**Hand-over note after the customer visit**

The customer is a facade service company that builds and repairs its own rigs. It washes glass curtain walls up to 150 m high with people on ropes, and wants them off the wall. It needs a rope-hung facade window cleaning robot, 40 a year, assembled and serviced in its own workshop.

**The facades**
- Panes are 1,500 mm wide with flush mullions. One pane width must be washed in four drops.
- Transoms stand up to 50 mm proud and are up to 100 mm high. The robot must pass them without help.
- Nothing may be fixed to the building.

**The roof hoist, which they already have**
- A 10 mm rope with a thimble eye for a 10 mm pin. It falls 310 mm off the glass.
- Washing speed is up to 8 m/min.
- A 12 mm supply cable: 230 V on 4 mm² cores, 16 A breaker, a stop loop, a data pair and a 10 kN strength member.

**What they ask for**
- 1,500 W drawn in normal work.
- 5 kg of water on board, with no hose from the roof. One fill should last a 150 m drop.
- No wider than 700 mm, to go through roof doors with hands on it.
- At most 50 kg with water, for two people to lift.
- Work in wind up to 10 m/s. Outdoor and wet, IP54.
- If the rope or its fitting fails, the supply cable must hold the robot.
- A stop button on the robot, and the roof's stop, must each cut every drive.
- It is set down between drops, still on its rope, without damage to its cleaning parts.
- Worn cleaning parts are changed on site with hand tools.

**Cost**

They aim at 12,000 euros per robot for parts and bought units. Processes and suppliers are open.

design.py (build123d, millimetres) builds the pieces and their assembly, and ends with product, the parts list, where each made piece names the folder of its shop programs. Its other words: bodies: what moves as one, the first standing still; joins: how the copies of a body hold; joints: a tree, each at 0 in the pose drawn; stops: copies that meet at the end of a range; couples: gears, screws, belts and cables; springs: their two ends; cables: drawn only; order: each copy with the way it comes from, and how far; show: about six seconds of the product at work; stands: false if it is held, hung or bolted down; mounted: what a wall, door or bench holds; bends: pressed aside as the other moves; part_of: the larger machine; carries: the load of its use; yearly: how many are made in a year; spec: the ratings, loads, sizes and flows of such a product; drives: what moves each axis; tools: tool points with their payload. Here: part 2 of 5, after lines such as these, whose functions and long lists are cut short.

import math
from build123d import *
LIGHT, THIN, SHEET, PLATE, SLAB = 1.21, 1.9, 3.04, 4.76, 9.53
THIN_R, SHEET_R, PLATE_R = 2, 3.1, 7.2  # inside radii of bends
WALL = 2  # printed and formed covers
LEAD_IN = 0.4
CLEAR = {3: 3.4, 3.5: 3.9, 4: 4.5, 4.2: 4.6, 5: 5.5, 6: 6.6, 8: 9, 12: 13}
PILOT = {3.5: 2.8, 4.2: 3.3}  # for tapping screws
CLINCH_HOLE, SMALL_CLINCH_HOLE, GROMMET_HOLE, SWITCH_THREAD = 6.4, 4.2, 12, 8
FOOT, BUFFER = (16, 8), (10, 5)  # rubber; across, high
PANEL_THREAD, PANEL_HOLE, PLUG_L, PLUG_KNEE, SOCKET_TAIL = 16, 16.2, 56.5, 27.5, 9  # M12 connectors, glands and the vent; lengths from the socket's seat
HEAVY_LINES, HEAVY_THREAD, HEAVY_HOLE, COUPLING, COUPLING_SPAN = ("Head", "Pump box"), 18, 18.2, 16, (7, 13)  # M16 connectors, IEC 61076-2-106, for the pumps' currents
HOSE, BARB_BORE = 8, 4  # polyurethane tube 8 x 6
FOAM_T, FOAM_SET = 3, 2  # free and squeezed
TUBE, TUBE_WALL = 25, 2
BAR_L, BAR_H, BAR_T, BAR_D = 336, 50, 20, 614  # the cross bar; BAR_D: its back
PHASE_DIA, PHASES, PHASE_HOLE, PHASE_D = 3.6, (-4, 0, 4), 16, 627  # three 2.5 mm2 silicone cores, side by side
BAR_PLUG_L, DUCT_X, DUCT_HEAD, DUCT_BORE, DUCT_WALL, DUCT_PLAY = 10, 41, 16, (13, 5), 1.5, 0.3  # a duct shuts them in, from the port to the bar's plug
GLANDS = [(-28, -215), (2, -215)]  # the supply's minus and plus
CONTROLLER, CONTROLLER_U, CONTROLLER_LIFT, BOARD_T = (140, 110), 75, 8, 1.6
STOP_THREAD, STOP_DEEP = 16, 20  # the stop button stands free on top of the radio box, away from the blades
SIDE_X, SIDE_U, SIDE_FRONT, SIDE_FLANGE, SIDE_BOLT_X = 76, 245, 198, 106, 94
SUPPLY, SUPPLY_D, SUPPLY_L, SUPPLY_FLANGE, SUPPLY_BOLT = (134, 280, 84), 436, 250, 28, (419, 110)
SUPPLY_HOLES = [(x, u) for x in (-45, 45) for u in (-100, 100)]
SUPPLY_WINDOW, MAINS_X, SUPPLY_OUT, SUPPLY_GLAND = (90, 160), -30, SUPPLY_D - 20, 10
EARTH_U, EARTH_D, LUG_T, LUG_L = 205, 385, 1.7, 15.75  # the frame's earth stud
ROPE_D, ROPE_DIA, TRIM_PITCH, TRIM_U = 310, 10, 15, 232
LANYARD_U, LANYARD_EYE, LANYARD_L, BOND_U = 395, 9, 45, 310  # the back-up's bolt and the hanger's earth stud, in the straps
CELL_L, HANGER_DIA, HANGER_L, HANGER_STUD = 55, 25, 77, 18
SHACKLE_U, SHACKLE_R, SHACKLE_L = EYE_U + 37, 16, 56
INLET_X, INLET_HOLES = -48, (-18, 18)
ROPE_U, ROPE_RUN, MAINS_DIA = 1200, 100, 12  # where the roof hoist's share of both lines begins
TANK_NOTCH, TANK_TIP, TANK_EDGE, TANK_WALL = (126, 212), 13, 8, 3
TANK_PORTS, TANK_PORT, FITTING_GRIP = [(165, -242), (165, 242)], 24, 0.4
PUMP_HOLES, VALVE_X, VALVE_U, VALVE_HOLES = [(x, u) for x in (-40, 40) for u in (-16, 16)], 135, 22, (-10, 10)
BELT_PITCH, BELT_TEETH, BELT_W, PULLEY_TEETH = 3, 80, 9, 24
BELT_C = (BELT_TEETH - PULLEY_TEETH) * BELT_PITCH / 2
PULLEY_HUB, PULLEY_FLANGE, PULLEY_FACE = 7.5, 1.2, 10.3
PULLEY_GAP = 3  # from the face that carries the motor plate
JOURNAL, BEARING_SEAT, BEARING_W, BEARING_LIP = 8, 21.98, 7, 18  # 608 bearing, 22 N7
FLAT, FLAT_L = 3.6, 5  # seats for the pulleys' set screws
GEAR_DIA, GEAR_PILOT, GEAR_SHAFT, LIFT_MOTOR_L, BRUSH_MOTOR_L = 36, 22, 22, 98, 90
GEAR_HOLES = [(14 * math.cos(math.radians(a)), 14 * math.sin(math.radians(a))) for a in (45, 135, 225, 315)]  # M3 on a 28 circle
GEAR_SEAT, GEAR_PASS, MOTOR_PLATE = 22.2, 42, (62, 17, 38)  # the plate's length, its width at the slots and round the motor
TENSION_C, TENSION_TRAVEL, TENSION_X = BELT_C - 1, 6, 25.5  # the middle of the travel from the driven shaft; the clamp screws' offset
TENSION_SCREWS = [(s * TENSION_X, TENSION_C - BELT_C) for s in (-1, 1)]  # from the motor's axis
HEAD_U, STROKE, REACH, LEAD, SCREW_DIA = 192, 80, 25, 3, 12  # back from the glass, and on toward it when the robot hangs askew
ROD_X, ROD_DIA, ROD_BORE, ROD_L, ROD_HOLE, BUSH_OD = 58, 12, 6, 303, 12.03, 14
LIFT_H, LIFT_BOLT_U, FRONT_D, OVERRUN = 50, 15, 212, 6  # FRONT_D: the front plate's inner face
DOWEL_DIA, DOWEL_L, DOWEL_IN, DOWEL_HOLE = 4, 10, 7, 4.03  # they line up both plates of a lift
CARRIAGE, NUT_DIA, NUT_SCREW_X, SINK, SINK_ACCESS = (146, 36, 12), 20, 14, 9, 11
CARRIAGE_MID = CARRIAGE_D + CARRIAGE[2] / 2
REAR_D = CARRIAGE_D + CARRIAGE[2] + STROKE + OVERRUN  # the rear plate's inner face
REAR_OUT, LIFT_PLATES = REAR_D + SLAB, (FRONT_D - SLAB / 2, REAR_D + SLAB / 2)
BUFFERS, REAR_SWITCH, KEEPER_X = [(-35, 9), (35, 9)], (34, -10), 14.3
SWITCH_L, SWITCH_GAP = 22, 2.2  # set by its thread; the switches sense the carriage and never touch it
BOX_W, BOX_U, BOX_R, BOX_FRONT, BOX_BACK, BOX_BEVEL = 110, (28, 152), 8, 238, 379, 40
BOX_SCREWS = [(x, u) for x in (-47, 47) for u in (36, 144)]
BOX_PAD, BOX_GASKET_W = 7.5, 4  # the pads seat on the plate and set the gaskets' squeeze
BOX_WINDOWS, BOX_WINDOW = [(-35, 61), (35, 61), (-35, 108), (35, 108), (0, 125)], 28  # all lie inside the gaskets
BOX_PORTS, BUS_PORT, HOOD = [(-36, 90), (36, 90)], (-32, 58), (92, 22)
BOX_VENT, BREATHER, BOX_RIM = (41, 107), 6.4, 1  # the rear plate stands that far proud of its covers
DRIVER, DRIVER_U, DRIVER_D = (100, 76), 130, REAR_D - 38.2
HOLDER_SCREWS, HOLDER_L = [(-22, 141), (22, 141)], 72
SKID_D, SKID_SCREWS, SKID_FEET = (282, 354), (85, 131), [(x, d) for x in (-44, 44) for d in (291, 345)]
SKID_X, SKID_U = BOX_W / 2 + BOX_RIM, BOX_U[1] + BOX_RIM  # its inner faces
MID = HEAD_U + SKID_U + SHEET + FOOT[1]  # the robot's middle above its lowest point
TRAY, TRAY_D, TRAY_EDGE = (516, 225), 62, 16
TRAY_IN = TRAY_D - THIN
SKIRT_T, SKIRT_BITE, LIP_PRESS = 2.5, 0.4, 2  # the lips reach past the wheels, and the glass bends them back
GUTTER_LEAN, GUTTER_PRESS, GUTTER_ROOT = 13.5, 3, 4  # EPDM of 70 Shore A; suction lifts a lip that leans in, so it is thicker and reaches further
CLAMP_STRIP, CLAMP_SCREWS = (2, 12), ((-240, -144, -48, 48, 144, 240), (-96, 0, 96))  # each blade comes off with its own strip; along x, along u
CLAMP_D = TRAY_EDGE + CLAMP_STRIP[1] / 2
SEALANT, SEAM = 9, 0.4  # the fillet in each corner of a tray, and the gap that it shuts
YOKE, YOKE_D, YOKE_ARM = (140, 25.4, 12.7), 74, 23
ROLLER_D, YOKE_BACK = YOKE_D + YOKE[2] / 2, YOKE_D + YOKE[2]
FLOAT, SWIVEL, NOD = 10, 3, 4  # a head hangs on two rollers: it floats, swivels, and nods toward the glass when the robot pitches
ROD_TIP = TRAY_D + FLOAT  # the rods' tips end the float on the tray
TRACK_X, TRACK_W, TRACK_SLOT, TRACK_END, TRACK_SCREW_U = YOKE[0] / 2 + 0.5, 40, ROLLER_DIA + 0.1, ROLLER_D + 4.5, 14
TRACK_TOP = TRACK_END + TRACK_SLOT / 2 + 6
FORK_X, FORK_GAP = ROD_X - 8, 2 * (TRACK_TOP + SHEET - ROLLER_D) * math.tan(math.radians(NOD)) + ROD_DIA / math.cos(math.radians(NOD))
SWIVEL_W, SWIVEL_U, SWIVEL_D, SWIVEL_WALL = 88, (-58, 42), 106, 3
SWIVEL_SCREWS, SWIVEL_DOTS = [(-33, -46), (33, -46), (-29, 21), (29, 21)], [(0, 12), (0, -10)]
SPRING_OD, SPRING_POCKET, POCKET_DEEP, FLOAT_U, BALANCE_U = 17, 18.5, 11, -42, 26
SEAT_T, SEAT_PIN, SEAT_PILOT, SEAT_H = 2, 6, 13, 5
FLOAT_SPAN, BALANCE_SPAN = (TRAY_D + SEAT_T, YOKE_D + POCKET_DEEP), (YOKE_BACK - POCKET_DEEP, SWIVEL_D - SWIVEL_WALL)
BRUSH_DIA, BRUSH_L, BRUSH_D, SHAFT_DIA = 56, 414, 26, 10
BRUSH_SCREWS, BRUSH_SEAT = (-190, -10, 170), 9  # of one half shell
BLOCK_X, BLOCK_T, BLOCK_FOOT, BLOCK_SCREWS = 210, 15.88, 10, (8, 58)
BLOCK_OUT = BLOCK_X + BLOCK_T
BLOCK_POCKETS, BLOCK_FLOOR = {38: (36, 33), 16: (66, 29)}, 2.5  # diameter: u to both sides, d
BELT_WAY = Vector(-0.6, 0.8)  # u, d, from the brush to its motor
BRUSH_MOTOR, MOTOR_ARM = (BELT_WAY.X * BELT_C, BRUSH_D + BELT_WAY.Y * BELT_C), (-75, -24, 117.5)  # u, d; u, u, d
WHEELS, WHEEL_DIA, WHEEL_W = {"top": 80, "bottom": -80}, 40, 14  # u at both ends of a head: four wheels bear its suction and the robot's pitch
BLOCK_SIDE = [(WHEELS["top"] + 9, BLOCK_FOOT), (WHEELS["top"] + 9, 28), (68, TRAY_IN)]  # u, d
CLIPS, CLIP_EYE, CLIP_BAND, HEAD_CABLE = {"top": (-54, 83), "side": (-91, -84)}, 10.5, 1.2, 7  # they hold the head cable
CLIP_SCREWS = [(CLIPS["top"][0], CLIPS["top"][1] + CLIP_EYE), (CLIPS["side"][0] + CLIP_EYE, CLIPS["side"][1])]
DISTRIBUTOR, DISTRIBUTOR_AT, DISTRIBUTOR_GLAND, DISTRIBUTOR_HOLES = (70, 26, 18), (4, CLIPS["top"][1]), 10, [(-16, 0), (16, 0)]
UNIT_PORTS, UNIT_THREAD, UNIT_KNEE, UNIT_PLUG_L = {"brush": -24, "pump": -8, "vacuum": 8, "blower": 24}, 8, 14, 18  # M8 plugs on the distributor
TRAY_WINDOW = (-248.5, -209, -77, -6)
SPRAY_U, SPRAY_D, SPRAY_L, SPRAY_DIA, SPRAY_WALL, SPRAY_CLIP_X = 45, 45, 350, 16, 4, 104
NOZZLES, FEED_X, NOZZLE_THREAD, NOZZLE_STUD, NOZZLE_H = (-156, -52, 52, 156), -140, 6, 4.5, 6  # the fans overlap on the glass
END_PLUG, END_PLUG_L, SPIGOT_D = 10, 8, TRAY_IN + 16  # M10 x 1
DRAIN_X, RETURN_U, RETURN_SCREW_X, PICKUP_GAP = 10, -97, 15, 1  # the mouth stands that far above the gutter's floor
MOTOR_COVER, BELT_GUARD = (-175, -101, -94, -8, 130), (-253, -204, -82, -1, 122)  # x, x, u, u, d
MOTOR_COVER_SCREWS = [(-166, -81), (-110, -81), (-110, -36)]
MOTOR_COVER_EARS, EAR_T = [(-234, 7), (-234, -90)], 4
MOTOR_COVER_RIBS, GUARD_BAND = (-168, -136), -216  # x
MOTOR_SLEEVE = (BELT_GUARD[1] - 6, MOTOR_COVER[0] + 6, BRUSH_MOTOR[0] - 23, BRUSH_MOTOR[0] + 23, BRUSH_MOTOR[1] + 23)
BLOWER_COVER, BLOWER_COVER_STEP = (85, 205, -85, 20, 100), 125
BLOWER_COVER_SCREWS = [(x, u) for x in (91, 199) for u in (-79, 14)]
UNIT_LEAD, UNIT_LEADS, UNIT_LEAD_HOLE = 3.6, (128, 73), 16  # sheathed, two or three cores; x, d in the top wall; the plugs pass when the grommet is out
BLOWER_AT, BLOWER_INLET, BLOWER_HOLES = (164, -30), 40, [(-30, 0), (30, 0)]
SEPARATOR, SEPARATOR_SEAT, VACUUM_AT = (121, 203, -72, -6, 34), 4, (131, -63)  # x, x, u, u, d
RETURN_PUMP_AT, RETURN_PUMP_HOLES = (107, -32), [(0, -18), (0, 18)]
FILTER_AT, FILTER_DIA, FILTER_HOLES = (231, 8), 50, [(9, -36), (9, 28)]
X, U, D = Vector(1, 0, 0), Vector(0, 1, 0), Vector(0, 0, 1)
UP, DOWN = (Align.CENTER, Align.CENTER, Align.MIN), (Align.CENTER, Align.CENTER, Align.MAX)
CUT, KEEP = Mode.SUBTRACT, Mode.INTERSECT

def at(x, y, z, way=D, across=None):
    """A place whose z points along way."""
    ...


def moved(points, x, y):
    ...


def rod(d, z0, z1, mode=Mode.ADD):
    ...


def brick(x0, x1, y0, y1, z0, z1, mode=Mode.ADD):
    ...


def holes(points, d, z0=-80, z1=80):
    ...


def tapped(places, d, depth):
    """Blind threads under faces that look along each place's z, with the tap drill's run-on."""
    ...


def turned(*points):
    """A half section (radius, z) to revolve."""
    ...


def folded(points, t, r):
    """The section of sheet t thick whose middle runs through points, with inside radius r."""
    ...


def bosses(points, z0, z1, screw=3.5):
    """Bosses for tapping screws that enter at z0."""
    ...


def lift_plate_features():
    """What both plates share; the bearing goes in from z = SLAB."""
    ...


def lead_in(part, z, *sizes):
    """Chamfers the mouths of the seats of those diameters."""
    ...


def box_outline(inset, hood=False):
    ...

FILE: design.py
def make_lift_rear_plate():
    with BuildPart() as plate:
        with BuildSketch() as outline:
            Rectangle(2 * SIDE_X, LIFT_H)
            Rectangle(2 * SKID_X, SKID_U, align=(Align.CENTER, Align.MIN))
            fillet([v for v in outline.vertices() if abs(abs(v.X) - SKID_X) < 0.01], BOX_R + BOX_RIM)
        extrude(amount=SLAB)
        lift_plate_features()
        holes([(0, TENSION_C)], GEAR_PASS)
        holes(moved(TENSION_SCREWS, 0, BELT_C), 4)
        tapped([at(s * SKID_X, u, SLAB / 2, s * X) for s in (-1, 1) for u in SKID_SCREWS], 5, 11)
        holes([(-KEEPER_X, 0), (KEEPER_X, 0)], 4)
        holes([REAR_SWITCH], SWITCH_THREAD)
        holes(BOX_SCREWS + HOLDER_SCREWS, CLEAR[3.5])
        holes(BOX_WINDOWS, BOX_WINDOW)
        lead_in(plate, SLAB, BEARING_SEAT)
        lead_in(plate, 0, BUSH_OD)
    return plate.part


def make_motor_plate():
    """The motor's face lies at z = 0, and y points away from the driven shaft."""
    long, wide, round_part = MOTOR_PLATE
    with BuildPart() as plate:
        with BuildSketch():
            RectangleRounded(long, wide, 5)
            Circle(round_part / 2)
            with Locations((-TENSION_X, 0), (TENSION_X, 0)):
                SlotCenterToCenter(TENSION_TRAVEL, CLEAR[4], rotation=90, mode=CUT)
        extrude(amount=THIN)
        holes([(0, 0)], GEAR_SEAT)
        holes(GEAR_HOLES, CLEAR[3])
    return plate.part


def make_skid():
    """Its cheeks lead the robot's weight into the lift's rear plate, past both covers."""
    (front, back), x, u, top = SKID_D, SKID_X + SHEET / 2, SKID_U + SHEET / 2, SKID_SCREWS[0] - 9
    with BuildPart() as skid:
        extrude(Plane.XY.offset(front) * folded([(-x, top), (-x, u), (x, u), (x, top)], SHEET, SHEET_R), back - front, D)
        with BuildSketch(Plane.YZ):
            Polygon((top, front), (SKID_U - 14, front), (top, LIFT_PLATES[1] - 9), align=None)
        extrude(amount=BOX_W, both=True, mode=CUT)
        holes([at(0, u, LIFT_PLATES[1], X) for u in SKID_SCREWS], CLEAR[5])
    return skid.part


def make_carriage():
    with BuildPart() as carriage:
        with BuildSketch():
            RectangleRounded(*CARRIAGE[:2], 4)
        extrude(amount=CARRIAGE[2])
        holes([(-ROD_X, 0), (ROD_X, 0)], ROD_HOLE)
        holes([(0, 0)], NUT_DIA + 0.5)
        holes([(-NUT_SCREW_X, 0), (NUT_SCREW_X, 0)], CLEAR[4])
        lead_in(carriage, 0, ROD_HOLE)
        with Locations(*[at(s * CARRIAGE[0] / 2, 0, CARRIAGE[2] / 2, s * X) for s in (-1, 1)]):  # a countersunk screw goes through each rod
            CounterSinkHole(CLEAR[4] / 2, SINK / 2, CARRIAGE[0] / 2 - ROD_X, 90)
    return carriage.part


def make_guide_rod():
    with BuildPart() as guide:
        rod(ROD_DIA, 0, ROD_L)
        chamfer(guide.edges().filter_by(GeomType.CIRCLE), 1)
        rod(ROD_BORE, 0, ROD_L, CUT)
        holes([at(0, 0, ROLLER_D - ROD_TIP, X)], 5)  # cross threads hold it in the yoke and in the carriage
        holes([at(0, 0, CARRIAGE_MID - ROD_TIP, X)], 4)
    return guide.part


def make_yoke():
    with BuildPart() as yoke:
        with BuildSketch() as outline:
            Rectangle(*YOKE[:2])
            with Locations((0, (FLOAT_U + BALANCE_U) / 2)):
                SlotCenterToCenter(BALANCE_U - FLOAT_U, YOKE_ARM, rotation=90)
            fillet([v for v in outline.vertices() if abs(v.X) < YOKE_ARM and abs(v.Y) < YOKE[1] / 2 + 0.1], 7)
        extrude(amount=YOKE[2])
        holes([(-ROD_X, 0), (ROD_X, 0)], ROD_HOLE)
        lead_in(yoke, YOKE[2], ROD_HOLE)
        holes([(0, FLOAT_U)], SPRING_POCKET, 0, POCKET_DEEP)
        holes([(0, BALANCE_U)], SPRING_POCKET, YOKE[2] - POCKET_DEEP, YOKE[2])
        holes([at(s * ROD_X, 0, YOKE[2] / 2, s * X) for s in (-1, 1)], CLEAR[5], 0, YOKE[0] / 2)
    return yoke.part


def make_board_holder():
    """Card guides on the rear plate, so that every plug goes in before the motor box goes on."""
    half, face, back = DRIVER[0] / 2, DRIVER_U - BOARD_T, DRIVER_U + 3.5
    with BuildPart() as holder:
        brick(-half - 2.5, half + 2.5, face - 2, back + 2.5, -HOLDER_L, -FOAM_T - 0.5)
        brick(2.5 - half, half - 2.5, face - 2, back, -HOLDER_L, 0, CUT)
        brick(-half - 0.25, half + 0.25, face - 0.2, DRIVER_U + 0.2, -HOLDER_L, 0, CUT)
        brick(10 - half, half - 10, back, BOX_U[1], 8 - HOLDER_L, -20, CUT)
        for x, u in HOLDER_SCREWS:
            brick(x - 6, x + 6, back, u + 5, -14, 0)
        holes(HOLDER_SCREWS, PILOT[3.5], -12, 0)
    return holder.part


def make_motor_box():
    deep, top = REAR_D - BOX_FRONT, BOX_U[1]
    with BuildPart() as box:
        for inset, mode in ((0, Mode.ADD), (WALL, CUT)):
            with BuildPart(mode=mode):
                extrude(box_outline(inset), deep - inset, -D)
                with BuildSketch(Plane.YZ):
                    reach = BOX_BEVEL + inset * math.sqrt(2)
                    Polygon((top - reach, -deep), (top, -deep), (top, reach - deep), align=None)
                extrude(amount=BOX_W, both=True, mode=CUT)
        for x, u in BOX_SCREWS:
            brick(x - 5.5, x + 5.5, u - 5.5, u + 5.5, -18, 0)
        brick(1 - BOX_W / 2, BOX_W / 2 - 1, DRIVER_U - 4, DRIVER_U + 1, -DRIVER[1] - 7.5, -DRIVER[1] - 0.5)  # keeps the board in its guides
        brick(-BOX_W, BOX_W, 0, top, -FOAM_SET, 0, CUT)
        with Locations(*BOX_SCREWS):
            rod(BOX_PAD, -FOAM_SET, 0)
        holes(BOX_SCREWS, PILOT[3.5], -15, 0)
        for port, d in zip(BOX_PORTS, (PANEL_HOLE, HEAVY_HOLE)):
            holes([port], d, -deep, WALL - deep)
    return box.part


def make_belt_cover():
    deep = BOX_BACK - REAR_OUT
    with BuildPart() as cover:
        extrude(box_outline(0, True), deep, D)
        chamfer(cover.edges().group_by(Axis.Z)[-1], 1.5)
        extrude(box_outline(WALL, True), deep - WALL, D, mode=CUT)
        with Locations(*BOX_SCREWS):
            rod(12.5, 0, deep - 1)
        brick(-BOX_W, BOX_W, -HOOD[1], BOX_U[1], 0, FOAM_SET, CUT)
        with Locations(*BOX_SCREWS):
            rod(BOX_PAD, 0, FOAM_SET)
        holes(BOX_SCREWS, CLEAR[3.5])
        holes(BOX_SCREWS, 8, 4, deep)
        holes([BUS_PORT], PANEL_HOLE)
        holes([BOX_VENT], BREATHER)
    return cover.part


def make_box_gasket(hood):
    with BuildPart() as gasket:
        extrude(box_outline(0, hood), FOAM_T, D)
        extrude(box_outline(BOX_GASKET_W, hood), FOAM_T, D, mode=CUT)
    return gasket.part


# ======================================================================== heads: x along the wall, y up, z from the glass
BLOCK_BOLTS = [(s * (BLOCK_X + BLOCK_T / 2), u) for s in (-1, 1) for u in BLOCK_SCREWS]
TRACK_BOLTS = [(s * (TRACK_X + SLAB / 2), u) for s in (-1, 1) for u in (-TRACK_SCREW_U, TRACK_SCREW_U)]
RETURN_SCREWS = [(DRAIN_X + s * RETURN_SCREW_X, RETURN_U) for s in (-1, 1)]
SPRAY_CLIPS, SPIGOTS = [(-SPRAY_CLIP_X, SPRAY_U), (SPRAY_CLIP_X, SPRAY_U)], [(FEED_X, SPRAY_U), (DRAIN_X, RETURN_U)]
CLAMP_PLACES = [place for s in (-1, 1) for place in (  # on the flanges' outer faces
    *[at(x, s * TRAY[1] / 2, CLAMP_D, s * U) for x in CLAMP_SCREWS[0]], *[at(s * TRAY[0] / 2, u, CLAMP_D, s * X) for u in CLAMP_SCREWS[1]])]


def make_head_tray():
    x, u, bend, middle = TRAY[0] / 2, TRAY[1] / 2, THIN + THIN_R, TRAY_D - THIN / 2
    channel = lambda half: folded([(THIN / 2 - half, TRAY_EDGE), (THIN / 2 - half, middle), (half - THIN / 2, middle), (half - THIN / 2, TRAY_EDGE)], THIN, THIN_R)
    with BuildPart() as tray:
        extrude(Plane.YZ * channel(u), x - bend, both=True)
        extrude(Plane.XZ * channel(x), u - bend, both=True)
        for s in (-1, 1):  # the flanges reach on to close the corners
            brick(s * (x - THIN), s * x, THIN - u, u - THIN, TRAY_EDGE, TRAY_D - bend)
            brick(THIN + SEAM - x, x - THIN - SEAM, s * (u - THIN), s * u, TRAY_EDGE, TRAY_D - bend)
        with BuildSketch(Plane.XY.offset(TRAY_IN)):
            x0, x1, u0, u1 = TRAY_WINDOW
            with Locations(((x0 + x1) / 2, (u0 + u1) / 2)):
                RectangleRounded(x1 - x0, u1 - u0, 1)
            with Locations(BLOWER_AT):  # suction grille
                Circle(BLOWER_INLET / 8)
                with PolarLocations(BLOWER_INLET * 3 / 8, 6, 30):
                    Circle(BLOWER_INLET / 8)
        extrude(amount=THIN, mode=CUT)
        holes(BLOCK_BOLTS + TRACK_BOLTS, CLEAR[5])
        holes(SWIVEL_SCREWS, CLEAR[4.2])
        holes([(0, FLOAT_U)], SEAT_PIN)
        holes(MOTOR_COVER_SCREWS + BLOWER_COVER_SCREWS + RETURN_SCREWS, CLEAR[3.5])
        holes(moved(BLOWER_HOLES, *BLOWER_AT) + moved(RETURN_PUMP_HOLES, *RETURN_PUMP_AT) + moved(FILTER_HOLES, *FILTER_AT) + SPRAY_CLIPS, CLEAR[4])
        holes(SPIGOTS, GROMMET_HOLE)
        holes([VACUUM_AT], CLINCH_HOLE)
        holes(MOTOR_COVER_EARS + CLIP_SCREWS, PILOT[4.2])
        holes(moved(DISTRIBUTOR_HOLES, *DISTRIBUTOR_AT), CLEAR[4])
        holes(CLAMP_PLACES, SMALL_CLINCH_HOLE, -THIN, 0)
    return tray.part


# Sections, with x into the tray from the flange's outer face. The skirt's inner face is flat, so that the scrapers press on it without a gap;
# the gutter leans up to the glass, and keeps 0.3 l in the tray when the head lifts. All lips end square to the glass, and wipe both ways
SKIRT_TOP = TRAY_EDGE + CLAMP_STRIP[1]
SKIRT_FOOT = [(0, SKIRT_TOP), (-SKIRT_T, SKIRT_TOP)]
SKIRT = SKIRT_FOOT + [(-SKIRT_T, TRAY_EDGE - 2), (-1.2, -LIP_PRESS), (0, -LIP_PRESS)]
GUTTER_LIP = moved([(-SKIRT_T, 5), (-1.2, 0), (0, 0), (0, 7)], GUTTER_LEAN, -GUTTER_PRESS)
GUTTER = SKIRT_FOOT + moved([(-SKIRT_T, 0), (-GUTTER_ROOT, -1), (-GUTTER_ROOT, -3)], 0, TRAY_EDGE) + GUTTER_LIP + [(0, TRAY_EDGE)]
SCRAPER_L, END_SEAL_L = TRAY[0] + SKIRT_BITE, TRAY[1] + 2 * SKIRT_T
CLAMP_LENGTHS = (TRAY[0] - 1, END_SEAL_L)


def make_skirt(section, length, screws):
    with BuildPart() as skirt:
        with BuildSketch():
            Polygon(*section, align=None)
        extrude(amount=length / 2, both=True)
        holes([at(0, CLAMP_D, z, X) for z in screws], CLEAR[3])
    return skirt.part


def make_clamp_strip(length, screws):
    with BuildPart() as strip:
        Box(*CLAMP_STRIP, length)
        holes([at(0, 0, z, X) for z in screws], CLEAR[3.5])
    return strip.part


def make_corner_sealant(mirrored=False):
    """From an inner corner of the tray; it shuts the seam and the bends' relief."""
    across, along = (-THIN, SEAM), (-THIN, 0)
    with BuildPart() as bead:
        with BuildSketch(Plane.XY.offset(TRAY_EDGE)):
            Polygon((0, 0), (SEALANT, 0), (0, SEALANT), align=None)
        extrude(amount=TRAY_IN - TRAY_EDGE)
        for plane in (Plane.XZ, Plane.YZ):
            with BuildSketch(plane), Locations((0, TRAY_IN)):
                RectangleRounded(3 * SEALANT, TRAY_D, THIN_R, align=(Align.MIN, Align.MAX))
            extrude(amount=SEALANT, both=True, mode=KEEP)
        brick(*(along + across if mirrored else across + along), TRAY_EDGE, TRAY_IN - THIN_R)  # struck off flush, as a seat for the blades
    return bead.part


def bearing_block_features(side):
    """In a block's own frame: x up (times side), y from the glass, z in from its outer face."""
    holes([(0, BRUSH_D)], BEARING_LIP)
    holes([(0, BRUSH_D)], BEARING_SEAT, BLOCK_T - 2 * BEARING_W, BLOCK_T)  # bearing, then lip seal
    holes([(u, WHEEL_DIA / 2) for u in WHEELS.values()], 6)
    for size, (u, d) in BLOCK_POCKETS.items():
        holes([(-u, d), (u, d)], size, BLOCK_FLOOR, BLOCK_T)
    tapped([at(side * u, TRAY_IN, BLOCK_T / 2, U) for u in BLOCK_SCREWS], 5, 12)


def make_idler_block():
    with BuildPart() as block:
        with BuildSketch() as outline:
            Polygon(*BLOCK_SIDE, *[(-u, d) for u, d in BLOCK_SIDE[::-1]], align=None)
            fillet(outline.vertices(), 8)
        extrude(amount=BLOCK_T)
        bearing_block_features(-1)
        lead_in(block, BLOCK_T, BEARING_SEAT)
    return block.part


def make_drive_block():
    (u0, u1, top), motor = MOTOR_ARM, at(*BRUSH_MOTOR, 0, D, BELT_WAY.cross(D))
    with BuildPart() as block:
        with BuildSketch() as outline:
            Polygon(*BLOCK_SIDE, (u1, TRAY_IN), (u1, top), (u0, top), (u0, TRAY_IN - 11), *[(-u, d) for u, d in BLOCK_SIDE[1::-1]], align=None)
            fillet([v for v in outline.vertices() if v.Y < top - 1], 8)
            for u, r in ((u0, 25), (u1, 12)):
                fillet(outline.vertices().sort_by_distance((u, top))[0], r)
        extrude(amount=BLOCK_T)
        bearing_block_features(1)
        holes([motor * Pos(0, TENSION_C - BELT_C)], GEAR_PASS)
        holes([motor * Pos(*screw) for screw in TENSION_SCREWS], 4)
        lead_in(block, BLOCK_T, BEARING_SEAT)
    return block.part


SHAFT_SEAT = JOURNAL + 0.01  # m5 under the bearings
SHAFT_SHOULDER, SHAFT_ENDS, SHAFT_FLAT = BLOCK_X + BEARING_W - 0.25, (-BLOCK_OUT - GEAR_SHAFT, BLOCK_OUT - 1), -BLOCK_OUT - PULLEY_GAP - PULLEY_HUB / 2


def make_brush_shaft():
    r, seat, big, (z0, z1) = JOURNAL / 2, SHAFT_SEAT / 2, SHAFT_DIA / 2, SHAFT_ENDS
    with BuildPart() as shaft:
        revolve(turned((0, z0), (r - 0.5, z0), (r, z0 + 0.5), (r, -z1 - 1), (seat, -z1), (seat, -SHAFT_SHOULDER), (big - 0.3, -SHAFT_SHOULDER), (big, 0.8 - SHAFT_SHOULDER),
                       (big, SHAFT_SHOULDER - 0.8), (big - 0.3, SHAFT_SHOULDER), (seat, SHAFT_SHOULDER), (seat, z1 - 0.5), (r - 0.5, z1), (0, z1)), Axis.Z)
        brick(-r, r, -r, -FLAT, SHAFT_FLAT - FLAT_L / 2, SHAFT_FLAT + FLAT_L / 2, CUT)
        holes([at(0, 0, s * z, X) for s in (-1, 1) for z in BRUSH_SCREWS], 4)  # threads for the brush's two halves
    return shaft.part


def swivel_outline(inset):
    r = SWIVEL_W / 2
    with BuildSketch() as outline:
        with Locations((0, SWIVEL_U[1] - r)):
            Circle(r - inset)
            Rectangle(SWIVEL_W - 2 * inset, SWIVEL_U[1] - r - SWIVEL_U[0] - inset, align=(Align.CENTER, Align.MAX))
        fillet(outline.vertices().group_by(Axis.Y)[0], 8 - inset)
    return Plane.XY.offset(TRAY_D) * outline.sketch

def make_swivel_block():
    r, high, arch, nod = SWIVEL_W / 2, YOKE[1] / 2 + 2, YOKE_BACK + BUFFER[1], math.radians(NOD + 2)
    post = ROLLER_D + (BALANCE_SPAN[0] - ROLLER_D + (BALANCE_U + SEAT_PILOT / 2) * math.sin(nod)) / math.cos(nod)
    with BuildPart() as block:
        extrude(swivel_outline(0), SWIVEL_D - TRAY_D, D)
        chamfer(block.edges().group_by(Axis.Z)[-1], 1.5)
        with BuildPart(mode=CUT):
            extrude(swivel_outline(SWIVEL_WALL), BALANCE_SPAN[1] - TRAY_D, D)
            brick(-r, r, -high - 2, high + 2, arch, SWIVEL_D, CUT)  # a beam over the yoke bears the pull against the suction
            for x, u in SWIVEL_SCREWS:
                brick(x - math.copysign(6, x), math.copysign(r, x), u - 6, u + 6, TRAY_D, SWIVEL_D, CUT)
        brick(-r, r, -high, high, TRAY_D, arch, CUT)  # the yoke passes here
        with Locations(at(0, 0, YOKE_BACK + 3, U)):  # the yoke rests and swivels on this rib
            rod(6, SWIVEL_U[0] + 1, -1)
        brick(-2.5, 2.5, SWIVEL_U[0] + 1, -1, YOKE_BACK + 3, SWIVEL_D - 2)
        with Locations((0, BALANCE_U)):  # guides the balance spring
            rod(SEAT_PILOT, post, SWIVEL_D - 2)
        holes(SWIVEL_SCREWS, PILOT[4.2], TRAY_D, TRAY_D + 17)
        holes(SWIVEL_DOTS, 5, SWIVEL_D - 4, SWIVEL_D)
    return block.part


def make_roller_track():
    """x up, y from the glass; its closed end holds the head on the yoke if the swivel block breaks."""
    with BuildPart() as track:
        with BuildSketch() as outline:
            with Locations((0, TRAY_D)):
                Rectangle(TRACK_W, TRACK_TOP - TRAY_D, align=(Align.CENTER, Align.MIN))
                SlotCenterToCenter(2 * (TRACK_END - TRAY_D), TRACK_SLOT, rotation=90, mode=CUT)
            fillet(outline.vertices().group_by(Axis.Y)[-1], 2)
        extrude(amount=SLAB)
        tapped([at(s * TRACK_SCREW_U, TRAY_D, SLAB / 2, -U) for s in (-1, 1)], 5, 12)
        tapped([at(s * TRACK_SCREW_U, TRACK_TOP, SLAB / 2, U) for s in (-1, 1)], 4, 10)
    return track.part


def make_nod_stop():
    root, end = TRACK_X - 2, TRACK_X + SLAB
    with BuildPart() as fork:
        with BuildSketch() as outline:
            with Locations((FORK_X, 0)):
                Rectangle(end - FORK_X, TRACK_W, align=(Align.MIN, Align.CENTER))
                Rectangle(root - FORK_X, FORK_GAP, align=(Align.MIN, Align.CENTER), mode=CUT)
            fillet(outline.vertices(), 2)
        extrude(amount=SHEET)
        holes(TRACK_BOLTS[2:], CLEAR[4])
    return fork.part


def make_spring_seat():
    r, pilot, flange = SEAT_PIN / 2 + 0.05, SEAT_PILOT / 2, SPRING_OD / 2
    with BuildPart() as seat:
        revolve(turned((0, -3.5), (r - 0.5, -3.5), (r, -3), (r, 0), (flange, 0), (flange, SEAT_T), (pilot, SEAT_T), (pilot, SEAT_H), (0, SEAT_H)), Axis.Z)
    return seat.part


def make_spring(spring, span):
    with BuildPart() as coil:
        rod(SPRING_OD, 0, span[1] - span[0])
        rod(SPRING_OD - 2 * spring[0], 0, span[1] - span[0], CUT)
    return coil.part


def make_spray_bar():
    """A tube along x; a plug in each end comes out for flushing."""
    with BuildPart() as bar:
        with Locations(at(0, 0, 0, X)):
            Cylinder(SPRAY_DIA / 2, SPRAY_L)
            Cylinder(SPRAY_DIA / 2 - SPRAY_WALL, SPRAY_L, mode=CUT)
        ends = [at(s * SPRAY_L / 2, 0, 0, s * X) for s in (-1, 1)]
        holes(ends, END_PLUG, -END_PLUG_L - 2, 0)
        holes(ends, END_PLUG - 1, -END_PLUG_L - 5, 0)
        holes([(x, 0) for x in NOZZLES], NOZZLE_THREAD, -SPRAY_DIA, 0)
        holes([(FEED_X, 0)], NOZZLE_THREAD, 0, SPRAY_DIA)
    return bar.part


def make_return_bar():
    """Under z = 0, with its spigot at the origin; both passages are straight and open, and the mouth looks down at the gutter's floor."""
    half, foot, deep = RETURN_SCREW_X + 6, THIN + PICKUP_GAP - TRAY[1] / 2 - RETURN_U, 18
    with BuildPart() as bar:
        brick(-half, half, foot, 10, -deep, 0)
        chamfer(bar.edges().group_by(Axis.Z)[-1].sort_by(Axis.Y)[0], THIN_R)
        holes([(0, 0)], GROMMET_HOLE + 4, -2, 0)  # room for the grommet
        rod(HOSE - 1, -2, SPIGOT_D - TRAY_IN)
        rod(HOSE, 11, 14)
        rod(BARB_BORE, 3 - deep, SPIGOT_D - TRAY_IN, CUT)
        brick(-6, 6, foot, BARB_BORE / 2, 3 - deep, 3 + BARB_BORE - deep, CUT)
        holes([(s * RETURN_SCREW_X, 0) for s in (-1, 1)], PILOT[3.5], -13, 0)
    return bar.part


def make_separator():
    """A hood over the suction grille. It is shut toward brush and nozzles; air rises into it from below, round a baffle, too slowly to lift drops."""
    x0, x1, u0, u1, d = SEPARATOR
    with BuildPart() as separator:
        with BuildSketch(Plane.YZ.offset(x0)) as section:
            Polygon((u1, TRAY_IN), (u1, TRAY_IN - 4), (u1 - 12, TRAY_IN - 8), (u1 - 30, d), (u0, d), (u0, TRAY_IN), align=None)
        extrude(amount=x1 - x0, dir=X)
        offset(amount=-WALL, openings=[separator.faces().sort_by(Axis.Y)[0], separator.faces().sort_by(Axis.Z)[-1]], kind=Kind.INTERSECTION)
        brick(x0, x1, u0 + 16, u0 + 16 + WALL, d + 14, TRAY_IN)
        with Locations(*moved(BLOWER_HOLES, *BLOWER_AT)):  # wells for the blower's screws
            rod(12, d + 4, TRAY_IN)
            rod(8.5, d, TRAY_IN - SEPARATOR_SEAT, CUT)
            rod(CLEAR[4], d, TRAY_IN, CUT)
        extrude(section.sketch, x1 - x0, X, mode=KEEP)
    return separator.part


def hood(size, shoulders, inset):
    """A cover's section (u, d) at its left end; its shoulders have one bevel, or each its radius."""
    x0, _, u0, u1, d = size
    with BuildSketch() as section:
        with Locations((u0 + inset, TRAY_D)):
            Rectangle(u1 - u0 - 2 * inset, d - inset - TRAY_D, align=(Align.MIN, Align.MIN))
        if len(shoulders) == 1:
            chamfer(section.vertices().group_by(Axis.Y)[-1], shoulders[0] - 0.6 * inset)
        else:
            for u, r in zip((u0, u1), shoulders):
                fillet(section.vertices().sort_by_distance((u, d))[0], r - inset)
    return Plane.YZ.offset(x0 + inset) * section.sketch


def make_motor_cover():
    with BuildPart() as cover:
        for inset, mode in ((0, Mode.ADD), (WALL, CUT)):
            for size, shoulders in ((MOTOR_COVER, [14]), (MOTOR_SLEEVE, [21, 21]), (BELT_GUARD, [28, 42])):
                extrude(hood(size, shoulders, inset), size[1] - size[0] - 2 * inset, X, mode=mode)
            if not inset:
                fillet([e for e in cover.faces().sort_by(Axis.X)[0].edges() if e.center().Z > TRAY_D + 1], 3)
                extrude(hood((GUARD_BAND, *BELT_GUARD[1:]), [28, 42], -1), 4, X)
                for x in MOTOR_COVER_RIBS:
                    brick(x - 2, x + 2, MOTOR_COVER[2] - 3, MOTOR_COVER[2], TRAY_D, MOTOR_COVER[4] - 14)
        for x, y in MOTOR_COVER_SCREWS:  # webs from the bosses to the nearer end wall
            brick(x, min(MOTOR_COVER[0] + 1, MOTOR_COVER[1] - 1, key=lambda wall: abs(wall - x)), y - 4, y + 4, TRAY_D, TRAY_D + 16)
        for (x, y), wall in zip(MOTOR_COVER_EARS, BELT_GUARD[3:1:-1]):
            brick(x - 5, x + 5, wall, y, TRAY_D, TRAY_D + EAR_T)
        brick(-TRAY[0], 0, -TRAY[1], TRAY[1], TRAY_D, TRAY_D + FOAM_SET, CUT)  # bosses and ears seat on the tray and set the gasket's squeeze
        bosses(MOTOR_COVER_SCREWS, TRAY_D, TRAY_D + 16)
        with Locations(*MOTOR_COVER_EARS):
            rod(11, TRAY_D, TRAY_D + EAR_T)
        holes(MOTOR_COVER_EARS, CLEAR[4.2], TRAY_D, TRAY_D + EAR_T)
        holes([at(MOTOR_COVER[1], *BRUSH_MOTOR, X)], GROMMET_HOLE, -WALL, 0)  # motor lead
    return cover.part


def make_motor_cover_gasket():
    with BuildPart() as gasket:
        with BuildSketch():
            for inset, mode in ((-1.5, Mode.ADD), (WALL + 1.5, CUT)):
                for x0, x1, u0, u1, _ in (MOTOR_COVER, (MOTOR_SLEEVE[0] - 2, MOTOR_SLEEVE[1] + 2, *MOTOR_SLEEVE[2:]), BELT_GUARD):
                    with Locations(((x0 + x1) / 2, (u0 + u1) / 2)):
                        Rectangle(x1 - x0 - 2 * inset, u1 - u0 - 2 * inset, mode=mode)
        extrude(amount=FOAM_T)
    return gasket.part


def make_blower_cover():
    x0, x1, u0, u1, d = BLOWER_COVER
    with BuildPart() as cover:
        for inset, mode in ((0, Mode.ADD), (WALL, CUT)):
            extrude(hood(BLOWER_COVER, [6], inset), x1 - x0 - 2 * inset, X, mode=mode)
            if not inset:
                fillet([e for k in (0, -1) for e in cover.faces().sort_by(Axis.X)[k].edges() if e.center().Z > TRAY_D + 1], 3)
        brick(BLOWER_COVER_STEP - 1.5, BLOWER_COVER_STEP + 1.5, u0 + 6, u1 - 6, d - WALL - 1.5, d - 1)
        brick(BLOWER_COVER_STEP - 0.75, BLOWER_COVER_STEP + 0.75, u0, u1, d - 1, d, CUT)  # seam between pump bay and blower bay
        bosses(BLOWER_COVER_SCREWS, TRAY_D, TRAY_D + 16)
        brick(135, 190, u0, u0 + WALL, TRAY_D + 8, TRAY_D + 24, CUT)  # exhaust
        holes([at(RETURN_PUMP_AT[0], sum(BLOWER_COVER[2:4]) / 2, TRAY_D + 16, U)], HOSE + 5)
        holes([at(UNIT_LEADS[0], u1, UNIT_LEADS[1], -U)], UNIT_LEAD_HOLE, 0, WALL)
    return cover.part


# ======================================================================== bought units, in their outer sizes
def make_gear_motor(length):
    with BuildPart() as motor:
        rod(GEAR_DIA, -30, 0)
        rod(GEAR_DIA - 0.4, -length, -30)
        rod(GEAR_PILOT, 0, 2.5)
        holes(GEAR_HOLES, 3, -7, 0)
        holes([(0, 0)], JOURNAL + 0.06, -12, 3)
    return motor.part


def make_gear_motor_shaft():
    with BuildPart() as shaft:
        rod(JOURNAL, -11.9, GEAR_SHAFT)
        brick(-5, 5, -5, -3, 4, GEAR_SHAFT, CUT)
    return shaft.part


def make_pulley():
    r, top = PULLEY_TEETH * BELT_PITCH / (2 * math.pi) - 0.38, PULLEY_HUB + PULLEY_FLANGE + PULLEY_FACE
    with BuildPart() as pulley:
        with BuildSketch(Plane.XY.offset(PULLEY_HUB + PULLEY_FLANGE)):
            Circle(r)
            with PolarLocations(r - 0.3, PULLEY_TEETH):
                Circle(1, mode=CUT)
        extrude(amount=PULLEY_FACE)
        rod(16, 0, PULLEY_HUB)
        rod(26, PULLEY_HUB, PULLEY_HUB + PULLEY_FLANGE)
        rod(26, top, top + PULLEY_FLANGE)
        holes([(0, 0)], JOURNAL)
        holes([at(0, 0, PULLEY_HUB / 2, -U)], 4, 0, 9)
    return pulley.part


def make_belt():
    r = PULLEY_TEETH * BELT_PITCH / (2 * math.pi)
    with BuildPart() as belt:
        with BuildSketch():
            with Locations((BELT_C / 2, 0)):
                SlotCenterToCenter(BELT_C, 2 * (r + 0.8))
                SlotCenterToCenter(BELT_C, 2 * (r - 0.38), mode=CUT)
            with Locations((BELT_C / 2, 0)), GridLocations(BELT_PITCH, 2 * (r - 0.6), int(BELT_C / BELT_PITCH) - 4, 2):
                Rectangle(1.6, 1.8)  # teeth on the free runs
        extrude(amount=BELT_W / 2, both=True)
    return belt.part


def make_bearing_outer(outer, shoulder, seal, wide):
    r, s = outer / 2, shoulder / 2
    with BuildPart() as ring:
        revolve(turned((seal / 2, 0.4), (s, 0.4), (s, 0), (r - 0.3, 0), (r, 0.3), (r, wide - 0.3), (r - 0.3, wide), (s, wide), (s, wide - 0.4), (seal / 2, wide - 0.4)), Axis.Z)
    return ring.part


def make_sleeve(outer, bore, length):
    with BuildPart() as sleeve:
        rod(outer, 0, length)
        rod(bore, 0, length, CUT)
    return sleeve.part


def make_lip_seal():
    with BuildPart() as seal:
        revolve(turned((10.6, 0), (11, 0.7), (11, 6.3), (10.6, 7), (9.5, 7), (9.3, 2), (7.1, 2), (7.5, 5.6), (6.6, 6.6), (5, 5), (6.5, 0)), Axis.Z)
    return seal.part


def make_bush():
    with BuildPart() as bush:
        revolve(turned((6.035, 0.6), (6.4, 1), (10, 1), (10, 0), (7, 0), (7, -7.2), (6.7, -8), (6.4, -8), (6.035, -7.6)), Axis.Z)
    return bush.part


def make_lead_screw():
    with BuildPart() as screw:
        rod(JOURNAL, FRONT_D - BEARING_W, REAR_OUT + GEAR_SHAFT)
        rod(SCREW_DIA, FRONT_D + 1, REAR_OUT - BEARING_W)
        with Locations((0, 0, REAR_OUT + PULLEY_GAP + PULLEY_HUB / 2)):
            brick(-JOURNAL, JOURNAL, -JOURNAL, -FLAT, -FLAT_L / 2, FLAT_L / 2, CUT)
    return screw.part


def make_lead_nut():
    with BuildPart() as nut:
        rod(NUT_DIA, -CARRIAGE[2], 0)
        rod(36, 0, 4)
        holes([(0, 0)], SCREW_DIA + 0.1)
        holes([(-NUT_SCREW_X, 0), (NUT_SCREW_X, 0)], 4)
    return nut.part


def make_limit_switch(inside):
    with BuildPart() as switch:
        rod(SWITCH_THREAD, -inside, SWITCH_L - inside)
        with BuildSketch():
            RegularPolygon(6.5, 6, major_radius=False)
        extrude(amount=4)
    return switch.part


def make_brush():
    """One half shell; both come off the shaft through the head's open face."""
    with BuildPart() as brush:
        with BuildSketch():
            Circle(13)
            with PolarLocations(0, 14):
                Polygon((10, -1.2), (BRUSH_DIA / 2 - 0.2, -3), (BRUSH_DIA / 2 - 0.2, 3), (10, 1.2), align=None)  # rows of bristles
            Circle(SHAFT_DIA / 2, mode=CUT)
        extrude(amount=BRUSH_L / 2, both=True)
        brick(-BRUSH_DIA, 0.2, -BRUSH_DIA, BRUSH_DIA, -BRUSH_L, BRUSH_L, CUT)
        holes([at(0, 0, z, X) for z in BRUSH_SCREWS], CLEAR[4])
        holes([at(0, 0, z, X) for z in BRUSH_SCREWS], 7.6, BRUSH_SEAT, BRUSH_DIA)
    return brush.part


def make_wheel():
    with BuildPart() as wheel:
        rod(WHEEL_DIA, 0.5, 0.5 + WHEEL_W)
        fillet(wheel.edges().filter_by(GeomType.CIRCLE), 3)
        holes([(0, 0)], 8.1)
    return wheel.part


def make_shoulder_screw():
    with BuildPart() as screw:
        rod(6, -11, 0)
        rod(8, 0, WHEEL_W + 1)
        rod(13, WHEEL_W + 1, WHEEL_W + 6.5)
        extrude(socket(4, WHEEL_W + 6.5), -3, mode=CUT)
    return screw.part


def make_nozzle():
    with BuildPart() as nozzle:
        rod(NOZZLE_THREAD, -NOZZLE_STUD, 0)
        with BuildSketch():
            RegularPolygon(5, 6, major_radius=False)
        extrude(amount=4)
        rod(7, 4, NOZZLE_H)
        holes([(0, 0)], 1.2)
        brick(-5, 5, -0.6, 0.6, NOZZLE_H - 1.5, NOZZLE_H, CUT)
    return nozzle.part


def make_hose_tail():
    with BuildPart() as tail:
        rod(NOZZLE_THREAD, -NOZZLE_STUD, 0)
        extrude(socket(10, 0), 4)
        rod(HOSE - 1, 4, SPIGOT_D - SPRAY_D - SPRAY_DIA / 2)
        holes([(0, 0)], 3)
    return tail.part


def make_end_plug():
    with BuildPart() as plug:
        rod(END_PLUG, -END_PLUG_L, 0)
        rod(14, 0, 3)
        extrude(socket(5, 3), -5, mode=CUT)
    return plug.part


def make_pipe_clip():
    """Its foot lies at z = 0, and the tube along x."""
    axis = TRAY_IN - SPRAY_D
    with BuildPart() as clip:
        brick(-7, 7, -7, 7, 0, axis)
        with Locations(at(0, 0, axis, X)):
            rod(SPRAY_DIA + 4, -7, 7)
            rod(SPRAY_DIA, -7, 7, CUT)
        brick(-7, 7, -7.5, 7.5, axis, 2 * axis, CUT)
        holes([(0, 0)], 4, 0, axis)
    return clip.part


def make_vacuum_sensor():
    with BuildPart() as sensor:
        rod(5, -5, 0)
        extrude(socket(14, 0), 5)
        rod(14, 5, 28)
        holes([(0, 0)], 2, -5, 3)
    return sensor.part


def barb(place):
    with Locations(place):
        rod(HOSE - 1, -2, 10)
        rod(BARB_BORE, -2, 10, CUT)


def make_blower():
    with BuildPart() as blower:
        rod(72, 0, 30)
        brick(-8, 24, -50, 0, 6, 26)  # outlet
        rod(30, 30, 33)
        rod(BLOWER_INLET + 2, 0, 22, CUT)
        brick(-6, 22, -50, 0, 8, 24, CUT)
        holes(BLOWER_HOLES, 4, 0, 7)
    return blower.part


def make_return_pump():
    with BuildPart() as pump:
        brick(-9, 9, -25, 25, 0, 8)
        with Locations(at(0, 0, 18, U)):
            rod(28, -34, 34)
        barb(at(0, -34, 16, -U))
        barb(at(0, 34, 16, U))
        holes(RETURN_PUMP_HOLES, 4, 0, 7)
    return pump.part


def make_filter():
    r = FILTER_DIA / 2
    with BuildPart() as unit:
        with Locations(at(0, 0, r + 4, U)):
            rod(FILTER_DIA, -52, 48)
            with Locations((0, 0, 48)):
                Cone(r, 12, 12, align=UP)
            rod(20, 60, 78)
            with Locations((0, 0, 44)), PolarLocations(r, 16):  # the bowl's ribbed collar
                Box(2, 4, 8)
        brick(-4, 22, -48, 44, 0, 12)
        with Locations(*[(22, u) for _, u in FILTER_HOLES]):  # lugs of its bracket
            rod(9, 0, 15)
        barb(at(-10, 69, r + 4, -X))
        barb(at(-r, 36, r + 4, -X))
        holes(FILTER_HOLES, 4, 0, 7)
    return unit.part


def make_feed_pump():
    with BuildPart() as pump:
        brick(-50, 50, -24, 24, 0, 8)
        with Locations(at(0, 0, 32, X)):
            rod(50, -65, 10)
        brick(10, 55, -28, 28, 6, 58)
        brick(18, 46, -30, 30, 58, 76)  # inlet and outlet tees
        for u in (-VALVE_U, VALVE_U):
            barb(at(18, u, 68, -X))
            barb(at(46, u, 68, X))
        holes(PUMP_HOLES, 4, 0, 7)
    return pump.part


def make_valve():
    with BuildPart() as valve:
        brick(-16, 16, -14, 14, 0, 46)  # coil
        rod(26, 46, 78)
        barb(at(-13, 0, 68, -X))
        barb(at(13, 0, 68, X))
        holes([(x, 0) for x in VALVE_HOLES], 4, 0, 7)
    return valve.part


def make_tank_fitting(cap):
    """A soft tank fitting: its shank seals in the wall and its bead catches behind it. The filler has a vented cap."""
    r, bead = TANK_PORT / 2, -TANK_WALL - 1
    with BuildPart() as fitting:
        revolve(turned((0, 0), (r + FITTING_GRIP, 0), (r + FITTING_GRIP, bead + 0.5), (r + 1.1, bead), (r - 0.5, -8), (0, -8)), Axis.Z)
        rod(cap, 0, 16)
        barb(at(0, cap / 2 - 1, 9, U))
        holes([(0, 0)], TANK_PORT - 6, -8, 13)
        holes([at(0, 0, 9, U)], BARB_BORE, 0, cap)
    return fitting.part


def make_module(size, points, thread, x=0, y=0):
    """A potted or sealed unit that screws hold from below."""
    with BuildPart() as unit:
        with BuildSketch():
            with Locations((x, y)):
                RectangleRounded(*size[:2], 3)
        extrude(amount=size[2])
        holes(points, thread, 0, 8)
    return unit.part


def make_power_supply():
    wide, long, high = SUPPLY
    with BuildPart() as supply:
        Box(*SUPPLY, align=UP)
        with Locations((0, 0, high)), GridLocations(9, 1, 14, 1):
            Box(5, long, 14, align=DOWN, mode=CUT)  # fins, in the rotors' intake
        with Locations(at(-MAINS_X, long / 2, SUPPLY_D - SUPPLY_OUT, U), *[at(-x, -long / 2, SUPPLY_D - SUPPLY_OUT, -U) for x, _ in GLANDS]):
            rod(18, 0, SUPPLY_GLAND)
        holes(SUPPLY_HOLES, 4, 0, 8)
    return supply.part


def make_inlet_box():
    with BuildPart() as box:
        brick(-18, 18, -24, 24, 0, 4)
        with BuildSketch():
            RectangleRounded(40, 26, 5)
        extrude(amount=92)
        rod(24, 92, 122)  # bayonet plug of the supply cable
        holes([(0, d) for d in INLET_HOLES], CLEAR[4], 0, 4)
    return box.part


def make_load_cell():
    with BuildPart() as cell:
        rod(12, -24, 0)
        rod(32, 0, CELL_L)
        chamfer(cell.edges().filter_by(GeomType.CIRCLE).group_by(SortBy.RADIUS)[-1], 1.5)
        rod(12, CELL_L - 22, CELL_L, CUT)
    return cell.part


def make_eye_bolt():
    with BuildPart() as bolt:
        rod(12, -20.5, 0)
        rod(30, 0, 4.5)
        with Locations((0, 0, 4.5)):
            Cone(14.7, 3.4, 5.5, align=UP)
        with Locations(at(0, 0, 27, U)):
            Torus(21, 6)
    return bolt.part


def make_shackle():
    """The bow's lowest wire lies at the origin, the legs point along y."""
    with BuildPart() as shackle:
        with BuildLine() as path:
            Line((-SHACKLE_R, SHACKLE_L), (-SHACKLE_R, SHACKLE_R))
            ThreePointArc((-SHACKLE_R, SHACKLE_R), (0, 0), (SHACKLE_R, SHACKLE_R))
            Line((SHACKLE_R, SHACKLE_R), (SHACKLE_R, SHACKLE_L))
        sweep(Plane((-SHACKLE_R, SHACKLE_L, 0), D, -U) * disc(10), path.line)
        for s in (-1, 1):
            with Locations(at(s * SHACKLE_R, SHACKLE_L, 0, X)):
                rod(20, -5.5, 5.5)
        holes([at(0, SHACKLE_L, 0, X)], 10, -30, 0)
        holes([at(0, SHACKLE_L, 0, X)], 10.3, 0, 30)
    return shackle.part


def make_shackle_pin():
    with BuildPart() as pin:
        rod(10, -2 * SHACKLE_R - 11, 0)
        rod(17, 0, 4)
        brick(-7, 7, -2, 2, 4, 16)
    return pin.part


def make_rope_eye():
    """The rope's eye on a solid thimble, and the knot above it; the shackle's pin lies along y."""
    with BuildPart() as eye:
        with Locations(at(0, 0, 0, U)):
            Torus(16, ROPE_DIA / 2)
            rod(26, -4, 4)
            rod(18, -10.4, 10.4)
            rod(10.2, -11, 11, CUT)
        revolve(turned((0, 17), (8, 20), (11, 30), (9, 40), (9, 48), (14, 54), (14, 62), (ROPE_DIA / 2, 70), (ROPE_DIA / 2, 120), (0, 120)), Axis.Z)
    return eye.part


def make_cable_clamp():
    """A wedge clamp on a strap; its bolt lies along x at the origin."""
    with BuildPart() as clamp:
        brick(-4, 0, -11, 11, -14, 92)
        with Locations((-8, 0)):
            rod(28, 88, 130)
            for z in (88, 106, 124):
                rod(32, z, z + 6)
        holes([at(0, 0, 0, X)], CLEAR[8])
    return clamp.part


def make_line(d):
    with BuildPart() as line:
        rod(d, 0, ROPE_RUN)
    return line.part


def make_lanyard_eye():
    """A swaged eye terminal; the wire rope leaves along x."""
    with BuildPart() as eye:
        rod(20, 0, LANYARD_EYE)
        with Locations(at(0, 0, LANYARD_EYE / 2, X)):
            rod(LANYARD_EYE - 0.5, 0, LANYARD_L)
        holes([(0, 0)], 8.4)
    return eye.part


def make_stop_button():
    with BuildPart() as button:
        rod(30, 13, 27)
        fillet(button.edges().group_by(Axis.Z)[-1], 7)
        rod(13, 5, 13)
        rod(20, 0, 5)
        rod(STOP_THREAD, -STOP_DEEP, 0)
    return button.part


def make_vent_plug():
    with BuildPart() as vent:
        rod(20, 0, 5)
        fillet(vent.edges().group_by(Axis.Z)[-1], 2)
        rod(PANEL_THREAD, -8, 0)
        rod(8, -8, 2, CUT)
    return vent.part


def make_breather():
    r = BREATHER / 2
    with BuildPart() as breather:
        revolve(turned((0, 2), (r + 1, 2), (r + 2, 1), (r + 2, 0), (r, 0), (r, -WALL), (r + 0.7, -WALL), (r - 0.3, -WALL - 2), (1.5, -WALL - 2), (1.5, 1), (0, 1)), Axis.Z)
    return breather.part


def make_panel_socket():
    """M12, fitted from the rear with its leads and their board plug already on; contacts are left out."""
    with BuildPart() as socket:
        rod(PANEL_THREAD, -SOCKET_TAIL, 10)
        chamfer(socket.edges().group_by(Axis.Z)[-1], LEAD_IN)
        rod(20, -3, 0)
        rod(12, 1, 10, CUT)
        rod(8.4, 1, 9.5)
    return socket.part


def make_heavy_socket():
    """M16, fitted from the rear like the M12 ones; contacts are left out."""
    low, high = COUPLING_SPAN
    with BuildPart() as socket:
        rod(HEAVY_THREAD, -SOCKET_TAIL, low)
        chamfer(socket.edges().group_by(Axis.Z)[-1], LEAD_IN)
        rod(22, -3, 0)
        rod(COUPLING, low, high)
        rod(12.2, 3, high, CUT)
    return socket.part


def make_cable_plug(way, heavy=False):
    """In its socket's frame; the cable leaves along way."""
    low, high = COUPLING_SPAN
    with BuildPart() as plug:
        if heavy:
            rod(21, low + 0.5, 15.5)
            rod(COUPLING, low, high, CUT)
            rod(12, 4, high)
        else:
            rod(12, 1.5, 10)
            rod(8.7, 1.5, 10, CUT)
            rod(20, 10, 15.5)
        rod(19, 15.5, PLUG_KNEE + 9.5)
        with Locations(at(0, 0, PLUG_KNEE, way)):
            rod(17.5, 0, PLUG_L - PLUG_KNEE)
    return plug.part


def make_distributor():
    """The head cable ends in its gland; each unit on the head has its own socket."""
    long, wide, high = DISTRIBUTOR
    with BuildPart() as box:
        with BuildSketch():
            RectangleRounded(long, wide, 3)
        extrude(amount=high)
        with Locations(at(-long / 2, 0, CLIP_BAND + HEAD_CABLE / 2, -X)):
            rod(HEAD_CABLE + 2, 0, DISTRIBUTOR_GLAND)
        holes([(x, 0) for x in UNIT_PORTS.values()], UNIT_THREAD, high - 7, high)
        holes(DISTRIBUTOR_HOLES, 4, 0, 8)
    return box.part


def make_unit_plug():
    """M8, moulded on its lead, which leaves along x."""
    with BuildPart() as plug:
        rod(UNIT_THREAD, -6, 0)
        rod(11, 0, 6)
        rod(10, 6, UNIT_KNEE + 5)
        with Locations(at(0, 0, UNIT_KNEE, X)):
            rod(8.5, 0, UNIT_PLUG_L)
    return plug.part


def make_bar_plug():
    """It shuts the cross bar's end, and holds the rotor's leads off its edge."""
    with BuildPart() as plug:
        Box(BAR_H - 2 * TUBE_WALL, BAR_T - 2 * TUBE_WALL, BAR_PLUG_L, align=DOWN)
        Box(BAR_H, BAR_T, 2, align=UP)
        holes([(u, PHASE_D - BAR_D - BAR_T / 2) for u in PHASES], PHASE_DIA)
    return plug.part


def make_gland(thread, bore, flats, neck, dome, length):
    with BuildPart() as gland:
        revolve(turned((bore / 2, -8), (thread / 2, -8), (thread / 2, 0), (neck / 2, 0), (neck / 2, 5.5), (dome / 2, 5.5), (dome / 2, length - 6), (neck / 2, length), (bore / 2, length)), Axis.Z)
        with BuildSketch():
            RegularPolygon(flats / 2, 6, major_radius=False)
            Circle(bore / 2, mode=CUT)
        extrude(amount=3.5)
    return gland.part


def make_grommet(cable, hole=GROMMET_HOLE, cores=(0,), wall=WALL):
    r = hole / 2
    with BuildPart() as grommet:
        revolve(turned((0, 1.5), (r + 1.5, 1.5), (r + 1.5, 0), (r, 0), (r, -wall), (r + 1, -wall), (r, -wall - 1.5), (0, -wall - 1.5)), Axis.Z)
        holes([(0, y) for y in cores], cable)
    return grommet.part


def make_p_clip():
    """Closed; the cable runs along y and the screw stands at +x."""
    r = HEAD_CABLE / 2
    with BuildPart() as clip:
        brick(0, CLIP_EYE + 5, -5, 5, 0, 2 * CLIP_BAND)
        fillet(clip.edges().filter_by(Axis.Z).group_by(Axis.X)[-1], 4)
        with Locations(at(0, 0, r + CLIP_BAND, U)):
            rod(2 * (r + CLIP_BAND), -5, 5)
            rod(2 * r, -5, 5, CUT)
        holes([(CLIP_EYE, 0)], 4.4)
    return clip.part


def make_ring_terminal():
    palm, tube, barrel = 8.5, 4.8, 7
    with BuildPart() as terminal:
        rod(palm, 0, LUG_T)
        brick(0, palm / 2 + 0.1, -palm / 2, palm / 2, 0, LUG_T)
        for x, wide, high, r in ((palm / 2, palm, LUG_T, 0.2 * LUG_T), (LUG_L - barrel, tube, tube, tube / 2 - 0.02)):
            with BuildSketch(Plane.YZ.offset(x)), Locations((0, high / 2)):
                RectangleRounded(wide, high, r)
        loft()
        with Locations(at(0, 0, tube / 2, X)):
            rod(tube, LUG_L - barrel, LUG_L)
            rod(3.1, LUG_L - barrel, LUG_L, CUT)
        holes([(0, 0)], 5.3)
        holes([(LUG_L - barrel + 1.3, 0)], 1.6, tube / 2, tube)
    return terminal.part


def make_buffer(d, high):
    with BuildPart() as buffer:
        Cone(0.42 * d, d / 2, high, align=DOWN)
    return buffer.part


def make_tube_insert():
    with BuildPart() as insert:
        Box(TUBE - 2 * TUBE_WALL, TUBE - 2 * TUBE_WALL, 18, align=DOWN)
        holes([(0, 0)], 6)
    return insert.part


def make_standoff(d, flats, length, stud):
    with BuildPart() as standoff:
        with BuildSketch():
            RegularPolygon(flats / 2, 6, major_radius=False)
        extrude(amount=length)
        if stud:
            rod(d, -stud, 0)
        else:
            rod(d, 0, 10, CUT)
        rod(d, length - min(length - 1.5, 10), length, CUT)
    return standoff.part


# ======================================================================== fasteners, all stainless A2
def disc(d):
    with BuildSketch() as sketch:
        Circle(d / 2)
    return sketch.sketch


def socket(flats, z):
    with BuildSketch() as hexagon:
        RegularPolygon(flats / 2, 6, major_radius=False)
    return Plane.XY.offset(z) * hexagon.sketch


def make_cap_screw(d, length):
    head, key = {3: (5.5, 2.5), 4: (7, 3), 5: (8.5, 4), 6: (10, 5), 8: (13, 6)}[d]
    with BuildPart() as screw:
        revolve(turned((0, -length), (0.38 * d, -length), (d / 2, 0.12 * d - length), (d / 2, 0), (head / 2, 0), (head / 2, 0.9 * d), (0.45 * head, d), (0, d)), Axis.Z)
        extrude(socket(key, d), -0.55 * d, mode=CUT)
    return screw.part


def make_button_screw(d, length):
    head, key = {3: (5.7, 2), 4: (7.6, 2.5), 5: (9.5, 3), 6: (10.5, 4)}[d]
    high = 0.55 * d
    with BuildPart() as screw:
        revolve(turned((0, -length), (0.38 * d, -length), (d / 2, 0.12 * d - length), (d / 2, 0), (head / 2, 0), (head / 2, 0.15 * high), (0.43 * head, 0.5 * high), (0.65 * key, high), (0, high)), Axis.Z)
        extrude(socket(key, high), -0.7 * high, mode=CUT)
    return screw.part


def make_countersunk_screw(d, length):
    head = 1.12 * d
    with BuildPart() as screw:
        revolve(turned((0, -length), (0.38 * d, -length), (d / 2, 0.12 * d - length), (d / 2, d / 2 - head), (head, 0), (0, 0)), Axis.Z)
        extrude(socket(2.5, 0), -1.5, mode=CUT)
    return screw.part


def make_tapping_screw(d, length):
    head, high = 1.9 * d, 0.83 * d
    with BuildPart() as screw:
        revolve(turned((0, -length), (0.1 * d, -length), (d / 2, 0.8 * d - length), (d / 2, 0), (head / 2, 0), (head / 2, 0.58 * high), (0.34 * head, high), (0, high)), Axis.Z)
        brick(-0.5 * d, 0.5 * d, -0.4, 0.4, high / 2, high, CUT)
        brick(-0.4, 0.4, -0.5 * d, 0.5 * d, high / 2, high, CUT)
    return screw.part


def make_set_screw(d, length):
    with BuildPart() as screw:
        revolve(turned((0, -length), (0.38 * d, -length), (d / 2, 0.12 * d - length), (d / 2, 0), (0, 0)), Axis.Z)
        extrude(socket(d / 2, 0), -0.4 * length, mode=CUT)
    return screw.part


def make_nut(d, flats, high, collar=0):
    with BuildPart() as nut:
        extrude(socket(flats, 0), high)
        rod(0.94 * flats, 0, high + collar)
        holes([(0, 0)], d)
    return nut.part


def make_clinch_nut(d, hole, body, high):
    with BuildPart() as nut:
        rod(body, 0, high)
        rod(hole, -0.9, 0)
        holes([(0, 0)], d)
    return nut.part


def make_dowel():
    with BuildPart() as pin:
        rod(DOWEL_DIA, 0, DOWEL_L)
        chamfer(pin.edges().filter_by(GeomType.CIRCLE), 0.4)
    return pin.part


# ======================================================================== where each copy goes, and in what order
ROBOT = Plane((0, 0, MID), X, (0, -1, 0)).location  # the glass lies at y = 0
TURN = Rot(0, 0, 180)  # about the middle: right to left, top to bottom
SIDES = (Location(), TURN)

LEVELS = {"upper": (Pos(0, HEAD_U), Pos(0, HEAD_U)), "lower": (TURN * Pos(0, HEAD_U), Pos(0, -HEAD_U))}  # lift, head
